**Product**
A threadless screw drive: a friction nut that travels along a plain, turning shaft. It is sold as a set of two nuts, each on its own shaft.

**Who needs it**
Builders of small feed axes who want a long, clean shaft and a drive that gives way in a jam. The host machine supplies the motor, shaft end bearings, table guides, position scale and limit switches.

**Performance, each nut**
- Thrust: 147 N in both directions
- Travel: 13 mm per shaft turn, right-hand
- Speed: 150 mm/s
- Motor torque at the shaft: 0.34 N m continuous
- In a jam it slips without damage, below 200 N
- Thrust can be set on the machine with hand tools
- Rated thrust must still be reachable with a trace of oil on the shaft
- Stroke: at least 250 mm, with 30 mm of bare shaft left at each end for the host

**Size and mass**
- Nut within 80 mm along the shaft, 45 mm across and 60 mm high from the table face
- Nut without shaft: under 300 g

**Must fit**
- End bearings and coupling for a 13 mm g6 shaft
- Shaft axis 20 ±0.05 mm from the table face
- Two M5 screws through the table, 25 mm apart along the shaft's centre line
- One nut of each set must also accept two M4 bolts inserted from the side away from the table, on a diagonal: 20 mm along, 25 mm across
- The guides carry the table's weight; the nut sees thrust only

**Environment**
Indoors, dry, with frequent reversals.

**Volume and maker**
- 1,500 sets a year
- A small foundry and machine shop. Assembly is by hand, and tooling must suit a few thousand parts a year.

## Design

**Grip on a smooth shaft**

The nut has to turn rotation into travel by friction alone. A roller pressed on the shaft with its axis skewed rolls along a helix. For 13 mm a turn on a 13 mm shaft the skew is atan(13 / (π × 13)) = 17.7°.

One way is to tilt ball bearings that encircle the shaft. At 17.7° a 10 mm wide ring needs a bore of about 17 mm, and such a bearing is 35 mm across. With the axis 20 mm from the table, 2.5 mm of housing would remain, and the bores would need special crowning. I put small rollers outside the shaft instead.

A free roller holds only along its own axis. With friction of 0.1, slipping at 176 N, a fifth above the rating, takes 176 / (0.1 × cos 17.7°) = 1,850 N of total roller force. Four rollers would carry 462 N each. Six carry 308 N, and three at each end, 120° apart, also centre the shaft.

The torque budget decides what they turn on. The thrust alone needs 147 × 13 / 2π = 304 N mm, so 0.34 N m leaves about 36. Plain bushes on 6 mm pins, with friction of 0.1, would add some 580 N mm. Ball bearings it is: type 686ZZ, 6 × 13 × 5 mm, with a static rating of 440 N. Their outer rings run directly on the shaft. The upper ring's crown lies 0.5 mm below the table face; a 15 mm ring would stand 1.5 mm above it.

Two 13 mm cylinders crossed at 17.7° under 308 N see a contact pressure of about 1.6 GPa, so the shaft is induction-hardened, ground bar. Stroke, nut and bare ends add up to 250 + 72 + 60 = 382 mm; I cut it at 400.

**Two halves that must not meet**

The rollers sit in two blocks, pulled together round the shaft by two M5 × 45 bolts at mid-length. Bolts alone would be touchy. The bearings, fits and screws give about 0.03 mm at each roller, which is 0.09 mm between the blocks, or 40° of bolt turn from slack to full force. A little wear would lose the thrust. So each bolt presses through a spring of 2 mm wire, 10 mm across, with six active coils: 81,500 × 2⁴ / (8 × 8³ × 6) = 53 N/mm. Squeezed 5.8 mm it gives 308 N, and blocks that settle 0.05 mm closer lose under 1 %. Two springs make 616 N. At each end the spring block bears on one roller, or on two at 60° to the pull, so every roller gets 308 N.

A flat parting face fails at the paired rollers. Their 14.5 mm pockets reach about 0.5 mm past the axis and would break out through it. I step the joint by 8 mm at mid-length: each block is thick where it holds two rollers and thin where it holds one. About 3 mm of wall remains under the lower pocket. The blocks stay 1 mm apart everywhere, so all the spring force reaches the rollers.

Half the thrust enters the spring block and must cross to the mounting block. The bolts pass through 5.5 mm holes, which would let that half slide up to 0.5 mm at each reversal. Two 4 × 16 dowels carry it instead. They are pressed 10 mm into the mounting block and slide 5 mm into holes 7 mm deep, so the spring block can still settle.

**A screw in little metal**

Each bearing is held by its inner ring on a shoulder screw. An M6 thread, or even an M5, with 1.5 diameters of hold and room for the tap's lead would break into the table's M5 thread. M4 leaves 0.8 mm. The screw therefore has an M4 thread, a ground 6 mm seat and a 10 mm head. A 1 mm steel spacer keeps the outer ring 0.4 mm off its pocket floor. At 2.5 N m the screw clamps with about 2.5 / (0.2 × 0.004) = 3.1 kN.

The axis height needs care, because a pair of rollers at 60° to the load doubles any give. I set the roller centres at 12.97 mm instead of 13, which takes up the expected 0.03 mm. Each screw thread in the mounting block must lie within a 0.04 mm zone, worth up to 0.04 mm of axis height at the pair.

**Cast bodies, cut angles**

Each block holds about 31 cm³. In iron that is some 220 g, so two would break the mass limit. I use A356 aluminium, heat treated to T6. At 3,000 of each half a year, gravity die casting suits the foundry and leaves the sides finished, with 1° of draft and 1.5 mm edges. Pressure die casting would trap gas that blisters in heat treatment.

The groove round the shaft is milled. The blank is solid, so one riser on its thick end can feed it. The groove clears the shaft by 1 mm and leaves 12.5 mm for the table threads.

Skew matters most: 0.1° of error changes one roller's lead by 0.6 %, and the rollers then fight. All three seats of a block are cut in one clamping.

The roller screws are cold headed, with rolled threads, the spacers are stamped, and the springs are coiled with ground ends. Bearings, dowels and thrust bolts are bought. There are no cables or hoses.

For the second fixing, both mounting blocks have two 4.8 mm holes, counterbored from the shaft side. One spring block of each set has 7.5 mm bores that let the M4 bolts and key through.

**Putting it together**

Press the dowels into the mounting block. Fit three bearings to each block, with thread locker, and check that every ring spins. Lay the shaft on the mounting block's rollers, lower the spring half over the dowels, drop in the springs and run both bolts down evenly. The final setting is made on the loaded machine, tightening until slipping stops, to 0.31 N m at most. With the springs slack, bearings can be changed from the end faces with a 5 mm key.

**What holds, and what I still have to prove**

- Thrust of 147 N: to be tested. Slip works out at 176 N dry, with an assumed friction of 0.1.
- Slip below 200 N: 176 N as set and 191 N at the tightening limit; to be tested. Slipping without damage isn't shown: repeated jams must leave shaft and rings unscored.
- Oil on the shaft: with friction of 0.08 the normal setting holds only 141 N. The tightening limit, 334 N a spring, gives 153 N. That is 4 % in hand; to be tested.
- Lead: 13 mm by geometry, right-hand; the creep under load is to be tested, and the host's scale must correct it.
- Torque: 0.34 N m at an assumed 90 % efficiency, with nothing to spare; to be tested.
- Speed: met. 150 mm/s is 692 rpm, and a 400 mm shaft on simple end supports whirls near 9,800.
- Stroke: met. At 250 mm, 39 mm stays bare at each end; 300 mm is possible with 14.
- Size: met at 72 × 40 × 54 mm against 80 × 45 × 60, and 59.8 high with the springs slack.
- Mass: met, at 220 to 240 g against 300.
- Axis height: 20 mm nominal; the thread zone alone takes 0.04 of the ±0.05. The rest must be summed before release, and tested, since the give is an estimate.
- Frequent reversals: the dowels have about 0.04 mm of play in the spring block, which can shift by that much each time; wear is to be tested.
- Shaft fit: 13 mm nominal; g6 isn't in the model yet and must be specified for the bar.
- Table screws: met, two M5 threads 25 mm apart on the centre line.
- M4 option: met, 20 × 25 mm apart; 7 mm heads pass the 7.5 mm bores.
- Setting by hand tools: met, with a 4 mm key from the springs' side.

Bearing life is the main weakness, because the preload never rests. With a dynamic rating near 1,080 N, one bearing lasts (1,080 / 308)³ = 43 million turns, about 1,000 hours at full speed, and six together about 1,000 / 6^0.9 = 200. The buyer must still say what life is needed; more calls for stronger bearings or planned changes. The bearing maker must also confirm the rating for rings without a housing.

The bolts have no stop. The springs close solid at 414 N, still within the bearings' rating, but slip then rises to 237 N, over the 200 N limit, and forcing them further damages the bearings. A stop at 334 N a spring must be added. A table screw that enters more than 13.5 mm touches the shaft. The nut can be driven backwards, so a vertical axis needs the host's brake.

design.py (build123d, millimetres) builds the pieces and their assembly, and ends with product, the parts list, where each made piece names the folder of its shop programs. Its other words: bodies: what moves as one, the first standing still; joins: how the copies of a body hold; joints: a tree, each at 0 in the pose drawn; couples: gears, screws, belts and cables; springs: their two ends; order: each copy with the way it comes from, and how far; show: about six seconds of the product at work; stands: false if it is held, hung or bolted down; mounted: what a wall, door or bench holds; hosted: borne by the machine named in part_of; planet: wheels on a carrier; part_of: the larger machine; carries: the load of its use; yearly: how many are made in a year; spec: the ratings, loads, sizes and flows of such a product; tools: tool points with their payload; tolerances: datums, sizes and fits that matter, by piece.

FILE: design.py
"""Slide screw: a threadless friction nut on a plain shaft, 13 mm size, 13 mm right-hand lead.

Two springs press six skewed ball bearings on the shaft. When the shaft turns, the bearings
roll along a helix and carry the nut; above the set thrust they slip. The set is two units:
the near one has the optional fixing bores and lies mounting face up, the far one springs up.
"""

from functools import cache
from math import atan, degrees, pi, radians, sin, tan

from build123d import *


# Shaft and drive
SHAFT_D = 13
SHAFT_L = 400  # cut to the user's stroke; this length gives 300
SHAFT_CHAMFER = 1
NUT_AT = 180  # from the shaft's left end to the middle of the nut
END_MARGIN = 50  # the same at either end of the stroke
LEAD = 13
SKEW = degrees(atan(LEAD / (pi * SHAFT_D)))
THRUST = 147  # N
EFFICIENCY = 0.9

# Block. Its x axis is the shaft's axis, its outer face is up and its thick end is at -x.
LENGTH = 50
WIDTH = 40
HEIGHT = 40.5  # of both blocks on the shaft
MOUNT_Z = 20  # milled mounting face
SPRING_FACE_Z = HEIGHT - MOUNT_Z  # as cast
STEP = 8
GAP = 1  # the blocks never touch
THICK_Z = (GAP - STEP) / 2
THIN_Z = (GAP + STEP) / 2
STEP_X = -GAP / 2
EDGE_R = 1.5
EDGE_BREAK = 0.3
DRAFT = 1
GROOVE_R = 7.5
FIELD_L, FIELD_W, FIELD_R = 20, 11, 1  # sunk field for the maker's mark
EJECTOR_D = 6
MARK_DEPTH = 0.2
MOUTH = 0.15  # lead-in of a tapped hole, beyond its major diameter
LEAD_IN = 0.3  # of a plain hole, and of a thread that is entered out of sight
DRILL_POINT = 118

# Rollers: ball bearing 686ZZ (static rating 440 N) on a shoulder screw
BEARING_BORE, BEARING_D, BEARING_W = 6, 13, 5
INNER_RING_D = 8.2
ABUTMENT_D = 7.4  # the most that may bear on the inner ring of a 686ZZ
SHIELD_D, SHIELD_SUNK, SHIELD_GAP = 11.5, 0.3, 0.05
RING_CHAMFER = 0.15
ROLLER_GIVE = 0.03  # play, undersize and flexing that the preload takes up; the rings are drawn so far into the shaft
ROLLER_R = (SHAFT_D + BEARING_D) / 2 - ROLLER_GIVE
ROLLER_POSITION = 0.04  # zone of a screw's thread from the mounting face, for an axis height of 20 +-0.05
ROLLER_PITCH = 120
ROLLER_X = 27
POCKET_D = 14.5  # the single roller's nicks the edge of the outer face
POCKET_PLAY = 0.4  # behind the outer ring
SPACER_BORE, SPACER_T = 4.2, 1
SPACER_SEAT_D = 8.4

# Roller screw, class 10.9: an M6 cap head on a ground seat for the bearing. Its thread is M4, the largest
# that gets 1.5 diameters of hold and still leaves 0.8 of metal to the table's threads and the fixing bores.
ROLLER_HEAD = (10, 5.3, 5, 3.3)  # diameter, height, key, socket depth
LAND_H = 0.3  # under the head; clamps the inner ring alone
RELIEF_D, RELIEF_L, RELIEF_R = 5.6, 0.6, 0.2  # clears the corner of the ring's bore
SHOULDER_D, SHOULDER_L = BEARING_BORE - 0.01, 4.3  # g6, as the inner ring stands still
ROLLER_M, ROLLER_P = 4, 0.7
ROLLER_ENTRY = 1.5 * ROLLER_M
ROLLER_TAP_LEAD, CHIP_ROOM = 2, 1.5  # pitches: the lead of a bottoming tap (form E), and drilled under its tip

# Thrust setting: two ISO 4762 M5 bolts on springs. The six rollers bear six times one spring's force,
# 6 x 308 N. With a friction of 0.1 along their axes they slip at 176 N of thrust; on an oily shaft (0.08)
# the tightening limit still gives 153 N. The slip is the overload protection, and it is set on the machine.
# The springs have ground ends, and close solid 2 mm past full thrust, at 414 N and 1054 MPa: they take no set,
# the bearings are within their static rating, and the bolts' tips are still 2 mm under the mounting face.
BOLT_M, BOLT_P = 5, 0.8
BOLT_L = 45
BOLT_HEAD = (8.5, 5, 4, 2.75)  # diameter, height, key, socket depth
BOLT_PITCH = 25
BOLT_HOLE_D = 5.5  # ISO 273, medium: the bolts take no side load
BOLT_RELIEF_D = 6  # where the bolt passes the step
OVER_BOLTS = 54  # from the mounting face, at full thrust
SPRING_D = 10
SPRING_WIRE, SPRING_COILS = 2, 6  # at a close pitch of 2.3, so that it is safe when solid
SPRING_SQUEEZE = 5.8  # at 53 N/mm
SPRING_RESERVE = 0.5  # further, to 334 N at the 0.31 N m tightening limit
SPRING_POCKET_D = 10.5
SPRING_POCKET_DEPTH = 9.5

# All screw heads
HEAD_EDGE_R = 0.8
KNURL_PITCH, KNURL_DEPTH = 0.8, 0.15  # straight

# Two ISO 2338 m6 dowels carry the spring block's half of the thrust into the mounting block, and keep the two
# in line. They slide in the spring block, and reach into it only so far that it can still settle on its rollers.
DOWEL_D, DOWEL_L, DOWEL_CHAMFER = 4, 16, 0.4
DOWEL_SEAT_D, DOWEL_SEAT_DEPTH = 3.98, 10  # reamed; the dowel is pressed down to its end
DOWEL_GUIDE_D, DOWEL_GUIDE_DEPTH = 4.04, 7  # reamed: 0.03 to 0.05 of play
DOWEL_DRILL_D, DOWEL_DRILL_PAST = 3.8, 1

# Mounting face
TABLE_M, TABLE_P, TABLE_PITCH = 5, 0.8, 25  # for the table's M5 screws
FIXING_X, FIXING_Y = 20, 25  # optional holes for ISO 4762 M4 bolts, on a diagonal
FIXING_D = 4.8  # ISO 273, coarse
FIXING_BORE_D = 7.5
FIXING_GRIP = 10
FACE_CHAMFER = 0.5
FACE_STOCK = 1.6  # milling the face takes the cast round off

# The two units
AXIS_Z = OVER_BOLTS - MOUNT_Z
FAR_X, FAR_Y, FAR_TURN = -39, 80, -8.5

ROLLER_SCREW_L = BEARING_W + SPACER_T + ROLLER_ENTRY
ROLLER_THREAD_L = ROLLER_SCREW_L - BEARING_W - ROLLER_P
ROLLER_NECK_D = ROLLER_M - 0.65 * ROLLER_P  # the blank of the rolled thread
ROLLER_TAP_DEPTH = ROLLER_ENTRY + ROLLER_TAP_LEAD * ROLLER_P
ROLLER_DRILL_DEPTH = ROLLER_TAP_DEPTH + CHIP_ROOM * ROLLER_P
SPRING_FLOOR_Z = SPRING_FACE_Z - SPRING_POCKET_DEPTH
SPRING_FITTED = AXIS_Z - BOLT_M - SPRING_FLOOR_Z
BOLT_SPOTS = [(0, side * BOLT_PITCH / 2) for side in (-1, 1)]
TABLE_SPOTS = [(side * TABLE_PITCH / 2, 0) for side in (-1, 1)]
FIXING_SPOTS = [(side * FIXING_X / 2, side * FIXING_Y / 2) for side in (-1, 1)]
ACCESS_SPOTS = [(-x, y) for x, y in FIXING_SPOTS]  # the spring block lies end over end on the other
DOWEL_SPOTS = [(x, -y) for x, y in FIXING_SPOTS]  # on the free diagonal
GUIDE_SPOTS = [(-x, y) for x, y in DOWEL_SPOTS]
ON_FACE = (Align.CENTER, Align.CENTER, Align.MIN)
UNDER_FACE = (Align.CENTER, Align.CENTER, Align.MAX)


def roller_seat(end, around):
    """The seat of a roller's spacer at that end of a block, so many degrees round the shaft.

    The roller is skewed about the radial line through the middle of its ring, and so runs on that middle;
    z points out along its screw.
    """
    middle = Rot(X=around) * Pos(end * ROLLER_X, 0, ROLLER_R) * Rot(Z=SKEW) * Rot(Y=end * 90)
    return middle * Pos(Z=-BEARING_W / 2 - SPACER_T)


SEATS = [roller_seat(-1, ROLLER_PITCH / 2), roller_seat(-1, -ROLLER_PITCH / 2), roller_seat(1, 0)]


def level(z, spots):
    return [(x, y, z) for x, y in spots]


def stepped_z(x):
    """The level of the stepped face there."""
    return THICK_Z if x < STEP_X else THIN_Z


def on_stepped_face(spots):
    """Places on the stepped face, z pointing out of it."""
    return [Pos(x, y, stepped_z(x)) * Rot(X=180) for x, y in spots]


def point_length(d):
    """Of a drill."""
    return d / 2 / tan(radians(DRILL_POINT / 2))


def drilling(d, depth):
    """What a drill takes out below z = 0: so deep at full diameter, and its point."""
    with BuildPart() as hole:
        with BuildSketch(Plane.XZ):
            Polygon((0, 0), (0, -depth - point_length(d)), (d / 2, -depth), (d / 2, 0), align=None)
        revolve()
    return hole.part


def drafted_size(z):
    """Length and width of a block at that level."""
    less = 2 * (z - THICK_Z) * tan(radians(DRAFT))
    return LENGTH - less, WIDTH - less


def envelope(low, top):
    """A casting's outside between two levels."""
    with BuildPart() as outside:
        with BuildSketch(Plane.XY.offset(low)):
            Rectangle(*drafted_size(low))
        extrude(amount=top - low, taper=DRAFT)
        fillet(outside.edges() - outside.faces().sort_by(Axis.Z)[0].edges(), EDGE_R)
    return outside.part


def groove():
    """The room round the shaft, open to the stepped face between straight flanks."""
    with BuildPart() as room:
        with BuildSketch(Plane.YZ):
            Circle(GROOVE_R)
            Rectangle(2 * GROOVE_R, STEP, align=(Align.CENTER, Align.MAX))
        extrude(amount=LENGTH, both=True)
    return room.part


def face_marks():
    """What the die sinks into the spring face: the field between the springs, and two ejector marks."""
    with BuildPart() as marks:
        with BuildSketch(Plane.XY.offset(SPRING_FACE_Z)):
            RectangleRounded(FIELD_L, FIELD_W, FIELD_R)
            with Locations(FIXING_SPOTS):
                Circle(EJECTOR_D / 2)
        extrude(amount=-MARK_DEPTH)
    return marks.part


def seated_block(outside, dowel_spots, reamed_d, reamed_depth):
    """What all blocks have: the groove, the stepped face, two holes for the dowels and three roller seats."""
    dowel_drilling = drilling(DOWEL_DRILL_D, reamed_depth + DOWEL_DRILL_PAST)
    roller_drilling = drilling(ROLLER_M - ROLLER_P, ROLLER_DRILL_DEPTH)
    with BuildPart() as block:
        add(outside)
        with Locations((STEP_X, 0, THIN_Z)):
            Box(LENGTH, 2 * WIDTH, 2 * STEP, align=(Align.MIN, Align.CENTER, Align.MAX), mode=Mode.SUBTRACT)
        step = block.faces().filter_by(Axis.X)[0]
        for face in block.faces().filter_by(Plane.XY).sort_by(Axis.Z)[:2]:
            chamfer(face.edges() - step.edges(), EDGE_BREAK)
        add(groove(), mode=Mode.SUBTRACT)
        with Locations(level(THIN_Z, BOLT_SPOTS)):
            Cylinder(BOLT_RELIEF_D / 2, STEP, align=UNDER_FACE, mode=Mode.SUBTRACT)
        with Locations(on_stepped_face(dowel_spots)):
            CounterSinkHole(reamed_d / 2, reamed_d / 2 + LEAD_IN, reamed_depth, 90)
            add(dowel_drilling, mode=Mode.SUBTRACT)
        # slanted pockets for the bearings, each with a seat for the spacer and a thread for the screw
        with Locations([seat * Pos(Z=SPACER_T - POCKET_PLAY) for seat in SEATS]):
            Cylinder(POCKET_D / 2, BEARING_W, align=ON_FACE, mode=Mode.SUBTRACT)
        with Locations(SEATS):
            Cylinder(SPACER_SEAT_D / 2, SPACER_T, align=ON_FACE, mode=Mode.SUBTRACT)
            CounterSinkHole(ROLLER_M / 2, ROLLER_M / 2 + MOUTH, ROLLER_TAP_DEPTH, 90)
            add(roller_drilling, mode=Mode.SUBTRACT)
    return block.part


def make_mounting_block():
    with BuildPart() as outside:
        add(envelope(THICK_Z, MOUNT_Z + FACE_STOCK))
        split(bisect_by=Plane.XY.offset(MOUNT_Z), keep=Keep.BOTTOM)
        chamfer(outside.faces().sort_by(Axis.Z)[-1].edges(), FACE_CHAMFER)
    with BuildPart() as block:
        add(seated_block(outside.part, DOWEL_SPOTS, DOWEL_SEAT_D, DOWEL_SEAT_DEPTH))
        # table threads, which open into the groove
        with Locations(level(MOUNT_Z, TABLE_SPOTS)):
            CounterSinkHole(TABLE_M / 2, TABLE_M / 2 + MOUTH, MOUNT_Z, 90)
        # threads of the thrust bolts, which enter from the stepped face
        with Locations(on_stepped_face(BOLT_SPOTS)):
            CounterSinkHole(BOLT_M / 2, BOLT_M / 2 + LEAD_IN, MOUNT_Z, 90)
        with Locations(level(MOUNT_Z, BOLT_SPOTS)):
            CounterSinkHole(BOLT_M / 2, BOLT_M / 2 + MOUTH, MOUNT_Z, 90)
        # fixing holes, counterbored from the stepped face
        with Locations(level(MOUNT_Z, FIXING_SPOTS)):
            CounterSinkHole(FIXING_D / 2, FIXING_D / 2 + LEAD_IN, MOUNT_Z, 90)
        with Locations(level(MOUNT_Z - FIXING_GRIP, FIXING_SPOTS)):
            Cylinder(FIXING_BORE_D / 2, MOUNT_Z, align=UNDER_FACE, mode=Mode.SUBTRACT)
    return block.part


@cache
def make_spring_block():
    with BuildPart() as block:
        add(seated_block(envelope(THICK_Z, SPRING_FACE_Z), GUIDE_SPOTS, DOWEL_GUIDE_D, DOWEL_GUIDE_DEPTH))
        add(face_marks(), mode=Mode.SUBTRACT)
        # spring pockets, and the bolts' holes under them
        with Locations(level(SPRING_FACE_Z, BOLT_SPOTS)):
            CounterSinkHole(SPRING_POCKET_D / 2, SPRING_POCKET_D / 2 + LEAD_IN, SPRING_POCKET_DEPTH, 90)
        with Locations(level(SPRING_FLOOR_Z, BOLT_SPOTS)):
            CounterSinkHole(BOLT_HOLE_D / 2, BOLT_HOLE_D / 2 + LEAD_IN, SPRING_FLOOR_Z, 90)
    return block.part


def make_bored_spring_block():
    """The spring block with the option: bores that let the M4 fixing bolts and their key through."""
    with BuildPart() as block:
        add(make_spring_block())
        with Locations(level(SPRING_FACE_Z, ACCESS_SPOTS)):
            CounterSinkHole(FIXING_BORE_D / 2, FIXING_BORE_D / 2 + LEAD_IN, SPRING_FACE_Z - THICK_Z, 90)
    return block.part


def make_shaft():
    with BuildPart() as shaft:
        Cylinder(SHAFT_D / 2, SHAFT_L, align=ON_FACE)
        chamfer(shaft.edges().filter_by(GeomType.CIRCLE), SHAFT_CHAMFER)
    return shaft.part


def make_spacer():
    with BuildPart() as spacer:
        Cylinder(ABUTMENT_D / 2, SPACER_T, align=ON_FACE)
        Hole(SPACER_BORE / 2)
    return spacer.part


def make_thrust_spring():
    with BuildPart() as spring:
        Cylinder(SPRING_D / 2, SPRING_FITTED, align=ON_FACE)
        Hole(SPRING_D / 2 - SPRING_WIRE)
    return spring.part


def make_inner_ring():
    with BuildPart() as ring:
        Cylinder(INNER_RING_D / 2, BEARING_W, align=ON_FACE)
        Hole(BEARING_BORE / 2)
        chamfer(ring.edges().filter_by(GeomType.CIRCLE).group_by(SortBy.RADIUS)[0], RING_CHAMFER)
    return ring.part


def make_outer_ring():
    # with the balls, the cage and both shields as one solid
    with BuildPart() as ring:
        Cylinder(BEARING_D / 2, BEARING_W, align=ON_FACE)
        chamfer(ring.edges().filter_by(GeomType.CIRCLE), RING_CHAMFER)
        with Locations((0, 0, 0), (0, 0, BEARING_W)):
            Cylinder(SHIELD_D / 2, 2 * SHIELD_SUNK, mode=Mode.SUBTRACT)
        Hole(INNER_RING_D / 2 + SHIELD_GAP)
    return ring.part


def cap_head(d, height, key, socket_depth):
    """A knurled socket head that stands on z = 0."""
    with BuildPart() as head:
        Cylinder(d / 2, height, align=ON_FACE)
        fillet(head.edges().sort_by(Axis.Z)[-1], HEAD_EDGE_R)
        with BuildSketch():
            with PolarLocations(d / 2, round(pi * d / KNURL_PITCH)):
                RegularPolygon(KNURL_DEPTH, 4)
        extrude(amount=height, mode=Mode.SUBTRACT)
        with BuildSketch(Plane.XY.offset(height)):
            RegularPolygon(key / 2, 6, major_radius=False)
        extrude(amount=-socket_depth, mode=Mode.SUBTRACT)
    return head.part


def make_roller_screw():
    head = cap_head(*ROLLER_HEAD)
    thread_z = ROLLER_THREAD_L - ROLLER_SCREW_L
    with BuildPart() as screw:
        # land, relief, the bearing's seat with its lead-in, neck and thread
        with BuildSketch(Plane.XZ) as outline:
            Polygon((0, LAND_H), (0, -ROLLER_SCREW_L), (ROLLER_M / 2, -ROLLER_SCREW_L), (ROLLER_M / 2, thread_z),
                    (ROLLER_NECK_D / 2, thread_z), (ROLLER_NECK_D / 2, -BEARING_W), (SHOULDER_D / 2, -SHOULDER_L),
                    (SHOULDER_D / 2, -RELIEF_L), (RELIEF_D / 2, -RELIEF_L), (RELIEF_D / 2, 0),
                    (ABUTMENT_D / 2, 0), (ABUTMENT_D / 2, LAND_H), align=None)
            fillet(outline.vertices().sort_by_distance((RELIEF_D / 2, 0))[0], RELIEF_R)
        revolve()
        chamfer(screw.edges().sort_by(Axis.Z)[0], ROLLER_M / 10)
        with Locations((0, 0, LAND_H)):
            add(head)
    return screw.part


def make_thrust_bolt():
    head = cap_head(*BOLT_HEAD)
    with BuildPart() as bolt:
        Cylinder(BOLT_M / 2, BOLT_L, align=UNDER_FACE)
        chamfer(bolt.edges().sort_by(Axis.Z)[0], BOLT_M / 10)
        add(head)
    return bolt.part


def make_dowel():
    with BuildPart() as dowel:
        Cylinder(DOWEL_D / 2, DOWEL_L, align=ON_FACE)
        chamfer(dowel.edges().filter_by(GeomType.CIRCLE), DOWEL_CHAMFER)
    return dowel.part


# Places, the near unit's first. A unit's frame lies on its shaft; the far unit has its blocks the other way up.
END_OVER_END = Rot(Y=180)
NEAR = Location((0, 0, AXIS_Z))
FAR = Location((FAR_X, FAR_Y, AXIS_Z), (0, 0, FAR_TURN))
MOUNTING_BLOCKS = [NEAR, FAR * END_OVER_END]
SPRING_BLOCKS = [block * END_OVER_END for block in MOUNTING_BLOCKS]
SHAFTS = [frame * Location((-NUT_AT, 0, 0), (0, 90, 0)) for frame in (NEAR, FAR)]
SPACERS = [block * seat for pair in zip(MOUNTING_BLOCKS, SPRING_BLOCKS) for block in pair for seat in SEATS]
ROLLERS = [spacer * Pos(Z=SPACER_T) for spacer in SPACERS]
SPRINGS = [block * Pos(x, y, SPRING_FLOOR_Z) for block in SPRING_BLOCKS for x, y in BOLT_SPOTS]
BOLTS = [spring * Pos(Z=SPRING_FITTED) for spring in SPRINGS]
DOWELS = [block * hole * Pos(Z=-DOWEL_SEAT_DEPTH) for block in MOUNTING_BLOCKS for hole in on_stepped_face(DOWEL_SPOTS)]

if __name__ == "__main__":
    mounting_block, shaft, dowel = make_mounting_block(), make_shaft(), make_dowel()
    spacer, inner_ring, outer_ring = make_spacer(), make_inner_ring(), make_outer_ring()
    roller_screw, thrust_spring, thrust_bolt = make_roller_screw(), make_thrust_spring(), make_thrust_bolt()
    assembly = Compound(children=[
        *[place * mounting_block for place in MOUNTING_BLOCKS],  # Mounting block
        SPRING_BLOCKS[0] * make_bored_spring_block(),  # Bored spring block-1
        SPRING_BLOCKS[1] * make_spring_block(),  # Spring block-1
        *[place * dowel for place in DOWELS],  # Dowel
        *[place * shaft for place in SHAFTS],  # Shaft
        *[place * spacer for place in SPACERS],  # Spacer
        *[place * inner_ring for place in ROLLERS],  # Inner ring
        *[place * outer_ring for place in ROLLERS],  # Outer ring
        *[place * Pos(Z=BEARING_W) * roller_screw for place in ROLLERS],  # Roller screw
        *[place * thrust_spring for place in SPRINGS],  # Thrust spring
        *[place * thrust_bolt for place in BOLTS],  # Thrust bolt
    ])

STROKE = [END_MARGIN - NUT_AT, SHAFT_L - END_MARGIN - NUT_AT]
ROLLER_SPIN = degrees(2 / BEARING_D / sin(radians(SKEW)))  # degrees for each mm that the nut travels along its shaft
SLACK_TURN, LIMIT_TURN = 360 * SPRING_SQUEEZE / BOLT_P, -360 * SPRING_RESERVE / BOLT_P
SHOW_TURN = 9 * 360


def point(place):
    return list(place.position)


def way(place):
    return list(Plane(place).z_dir)


def copies_in(k, count):
    """The numbers of unit k's copies."""
    return range((k - 1) * count + 1, k * count + 1)


def roller_steps(numbers):
    """Bearing and spacer are put on their screw, which carries them into the slanted pocket."""
    steps = []
    for n in numbers:
        out = Vector(way(ROLLERS[n - 1]))
        stack = [{"put": [f"{piece}-{n}" for piece in pieces], "from": list(-out), "travel": ROLLER_SCREW_L + 1}
                 for pieces in (["Inner ring", "Outer ring"], ["Spacer"])]
        steps += [{"group": f"roller set {n}", "steps": [{"put": [f"Roller screw-{n}"]}, *stack]},
                  {"put": [f"@roller set {n}"], "from": list(out), "travel": ROLLER_SCREW_L}]
    return steps


def unit(k, side, spring_block, rolling):
    """Bodies, rollers, thrust setting and order of assembly of unit k. rolling: what turns its rollers, and how fast."""
    nut = f"{side} nut"
    rollers, bolts = copies_in(k, 2 * len(SEATS)), copies_in(k, len(BOLT_SPOTS))
    dowels = [f"Dowel-{n}" for n in copies_in(k, len(DOWEL_SPOTS))]
    along, up = Vector(way(SHAFTS[k - 1])), way(SPRING_BLOCKS[k - 1])
    clamped = [f"{piece}-{n}" for piece in ("Spacer", "Inner ring", "Roller screw") for n in rollers]
    bodies = {nut: [f"Mounting block-{k}", spring_block, *dowels, *clamped, *[f"Thrust spring-{n}" for n in bolts]],
              f"{side} shaft": [f"Shaft-{k}"]}
    blocks = [f"Mounting block-{k}"] * len(SEATS) + [spring_block] * len(SEATS)
    joins = [[f"Roller screw-{n}", block, "glue"] for n, block in zip(rollers, blocks)]
    joins += [[dowel, f"Mounting block-{k}", "press"] for dowel in dowels]
    joints, couples, springs = [], [], []
    for n in rollers:
        out = Vector(way(ROLLERS[n - 1]))
        bodies[f"roller {n}"] = [f"Outer ring-{n}"]
        joints.append({"name": f"roller {n} turn", "type": "hinge", "on": nut, "moves": f"roller {n}",
                       "at": point(ROLLERS[n - 1]), "axis": list(out if out.dot(along) > 0 else -out)})
        couples.append({"follows": f"roller {n} turn", **rolling, "between": [f"Outer ring-{n}", f"Shaft-{k}"], "friction": True})
    for n in bolts:
        # from the tightening limit back to a slack spring
        bodies[f"bolt {n}"] = [f"Thrust bolt-{n}"]
        joints.append({"name": f"thrust setting {n}", "type": "screw", "on": nut, "moves": f"bolt {n}",
                       "at": point(BOLTS[n - 1]), "axis": up, "pitch": BOLT_P, "range": [LIMIT_TURN, SLACK_TURN],
                       "holds_by": [f"Thrust spring-{n}", f"Thrust bolt-{n}"]})
        springs.append({"copy": f"Thrust spring-{n}", "from": [nut, point(SPRINGS[n - 1])], "to": [f"bolt {n}", point(BOLTS[n - 1])]})
    order = [
        {"put": [f"Mounting block-{k}"], "from": [0, 0, 1], "travel": HEIGHT},
        {"put": dowels, "from": up, "travel": DOWEL_L},
        *roller_steps(rollers[:len(SEATS)]),
        {"put": [f"Shaft-{k}"], "from": up, "travel": HEIGHT},
        {"group": f"{side} spring half", "steps": [{"put": [spring_block]}, *roller_steps(rollers[len(SEATS):])]},
        {"put": [f"@{side} spring half"], "from": up, "travel": HEIGHT},
        {"put": [f"Thrust spring-{n}" for n in bolts], "from": up, "travel": SPRING_FITTED},
        {"put": [f"Thrust bolt-{n}" for n in bolts], "from": up, "travel": BOLT_L + BOLT_M},
    ]
    return {"bodies": bodies, "joins": joins, "joints": joints, "couples": couples, "springs": springs, "order": order}


near = unit(1, "near", "Bored spring block-1", {"drive": "near travel", "ratio": ROLLER_SPIN, "planet": True})
far = unit(2, "far", "Spring block-1", {"drive": "far shaft.slide", "ratio": -ROLLER_SPIN})
ROLLER_THREAD = {"d": ROLLER_M, "pitch": ROLLER_P}
SEAT_THREADS = [{"male": False, **ROLLER_THREAD, "from": point(seat), "to": point(seat * Pos(Z=-ROLLER_TAP_DEPTH))} for seat in SEATS]
SCREW_THREAD = {"male": True, **ROLLER_THREAD, "from": [0, 0, ROLLER_THREAD_L - ROLLER_SCREW_L], "to": [0, 0, -ROLLER_SCREW_L]}
# heat treated to T6 before machining
CAST_BLOCK = {"material": "aluminium A356", "finish": "matt aluminium", "threads": SEAT_THREADS}

# The units are sold bare: motor, shaft bearings, table guide, scale and limit switches are the host
# machine's, so there are no drives, boards or cables.
product = {
    "name": "Slide screw: threadless friction drive, 13 mm shaft, 13 mm lead, set of two",
    "yearly": 1500,  # sets: 3,000 nuts of this size
    "pieces": {
        "Mounting block": {"folder": "mounting_block", **CAST_BLOCK},
        "Spring block": {"folder": "spring_block", **CAST_BLOCK},
        "Bored spring block": {"folder": "bored_spring_block", **CAST_BLOCK},
        "Shaft": {"folder": "shaft", "material": "hardened shaft steel", "finish": "polished steel"},
        "Spacer": {"folder": "spacer", "material": "steel C45", "finish": "blackened steel"},
        "Roller screw": {"folder": "roller_screw", "material": "bolt steel 23MnB4", "finish": "blackened steel", "threads": [SCREW_THREAD]},
        "Thrust spring": {"folder": "thrust_spring", "material": "spring steel", "finish": "blackened steel"},
        "Inner ring": {"bought": "BEARING 686", "finish": "polished steel", "grams": 0.8},
        "Outer ring": {"bought": "BEARING 686", "finish": "polished steel", "grams": 1.9},
        "Dowel": {"bought": f"ISO2338 {DOWEL_D}x{DOWEL_L}", "finish": "polished steel"},
        "Thrust bolt": {"bought": f"ISO4762 M{BOLT_M}x{BOLT_L}", "finish": "blackened steel"},
    },
    "bodies": {**far["bodies"], **near["bodies"]},
    "joins": near["joins"] + far["joins"],
    "joints": [
        {"name": "near shaft turn", "type": "hinge", "on": "far nut", "moves": "near shaft",
         "at": point(NEAR), "axis": way(SHAFTS[0]), "hosted": True},
        # the host's limit switches end the stroke
        {"name": "near travel", "type": "slide", "on": "far nut", "moves": "near nut",
         "at": point(NEAR), "axis": way(SHAFTS[0]), "range": STROKE, "hosted": True},
        {"name": "far shaft", "type": "turn-slide", "on": "far nut", "moves": "far shaft",
         "at": point(FAR), "axis": way(SHAFTS[1]), "range": {"slide": [-mm for mm in reversed(STROKE)]}},
        *near["joints"], *far["joints"],
    ],
    "couples": [
        {"follows": "near travel", "drive": "near shaft turn", "ratio": -LEAD / 360,
         "between": ["Outer ring-3", "Shaft-1"], "friction": True, "planet": True},
        {"follows": "far shaft.slide", "drive": "far shaft.turn", "ratio": LEAD / 360,
         "between": ["Outer ring-9", "Shaft-2"], "friction": True, "planet": True},
        *near["couples"], *far["couples"],
    ],
    "springs": near["springs"] + far["springs"],
    "order": far["order"] + near["order"],
    "tools": [{"on": "Mounting block-1", "at": point(NEAR * Pos(Z=MOUNT_Z)), "payload_kg": round(THRUST / 9.81)}],
    "carries": [{"on": ["Mounting block-1"], "newtons": THRUST, "way": way(SHAFTS[0])},
                {"on": ["Shaft-2"], "newtons": THRUST, "way": way(SHAFTS[1])}],
    "show": [
        {"move": {"near shaft turn": SHOW_TURN, "far shaft.turn": -SHOW_TURN}, "seconds": 1.5},
        {"move": {"near shaft turn": -SHOW_TURN, "far shaft.turn": SHOW_TURN}, "seconds": 3},
        {"move": {"near shaft turn": 0, "far shaft.turn": 0}, "seconds": 1.5},
        *[{"move": {f"thrust setting {n + 1}": turn for n in range(len(BOLTS))}, "seconds": 0.5} for turn in (SLACK_TURN / 2, 0)],
    ],
    "tolerances": {"Mounting block": {
        "datums": [[0, 0, MOUNT_Z], *[point(hole * Pos(Z=-DOWEL_SEAT_DEPTH / 2)) for hole in on_stepped_face(DOWEL_SPOTS)]],
        "features": [{"at": point(seat * Pos(Z=-ROLLER_ENTRY / 2)), "d": ROLLER_M, "position": ROLLER_POSITION} for seat in SEATS]}},
    "stands": False,
    "mounted": ["Mounting block-2"],
    "part_of": "feed axis of a conveying machine",
    "spec": {
        "grams": 2 * (220 + 415),
        "mates": [[f"Mounting block-{k}", f"M{TABLE_M}"] for k in (1, 2)],
        # one turn of the shaft, with the torque that the host's motor must give
        "work": [{"drive": "near shaft turn", "by": "motor", "out": "near travel", "travel": LEAD,
                  "newtons": THRUST, "rated": round(THRUST * LEAD / (2 * pi * EFFICIENCY))}],
    },
}
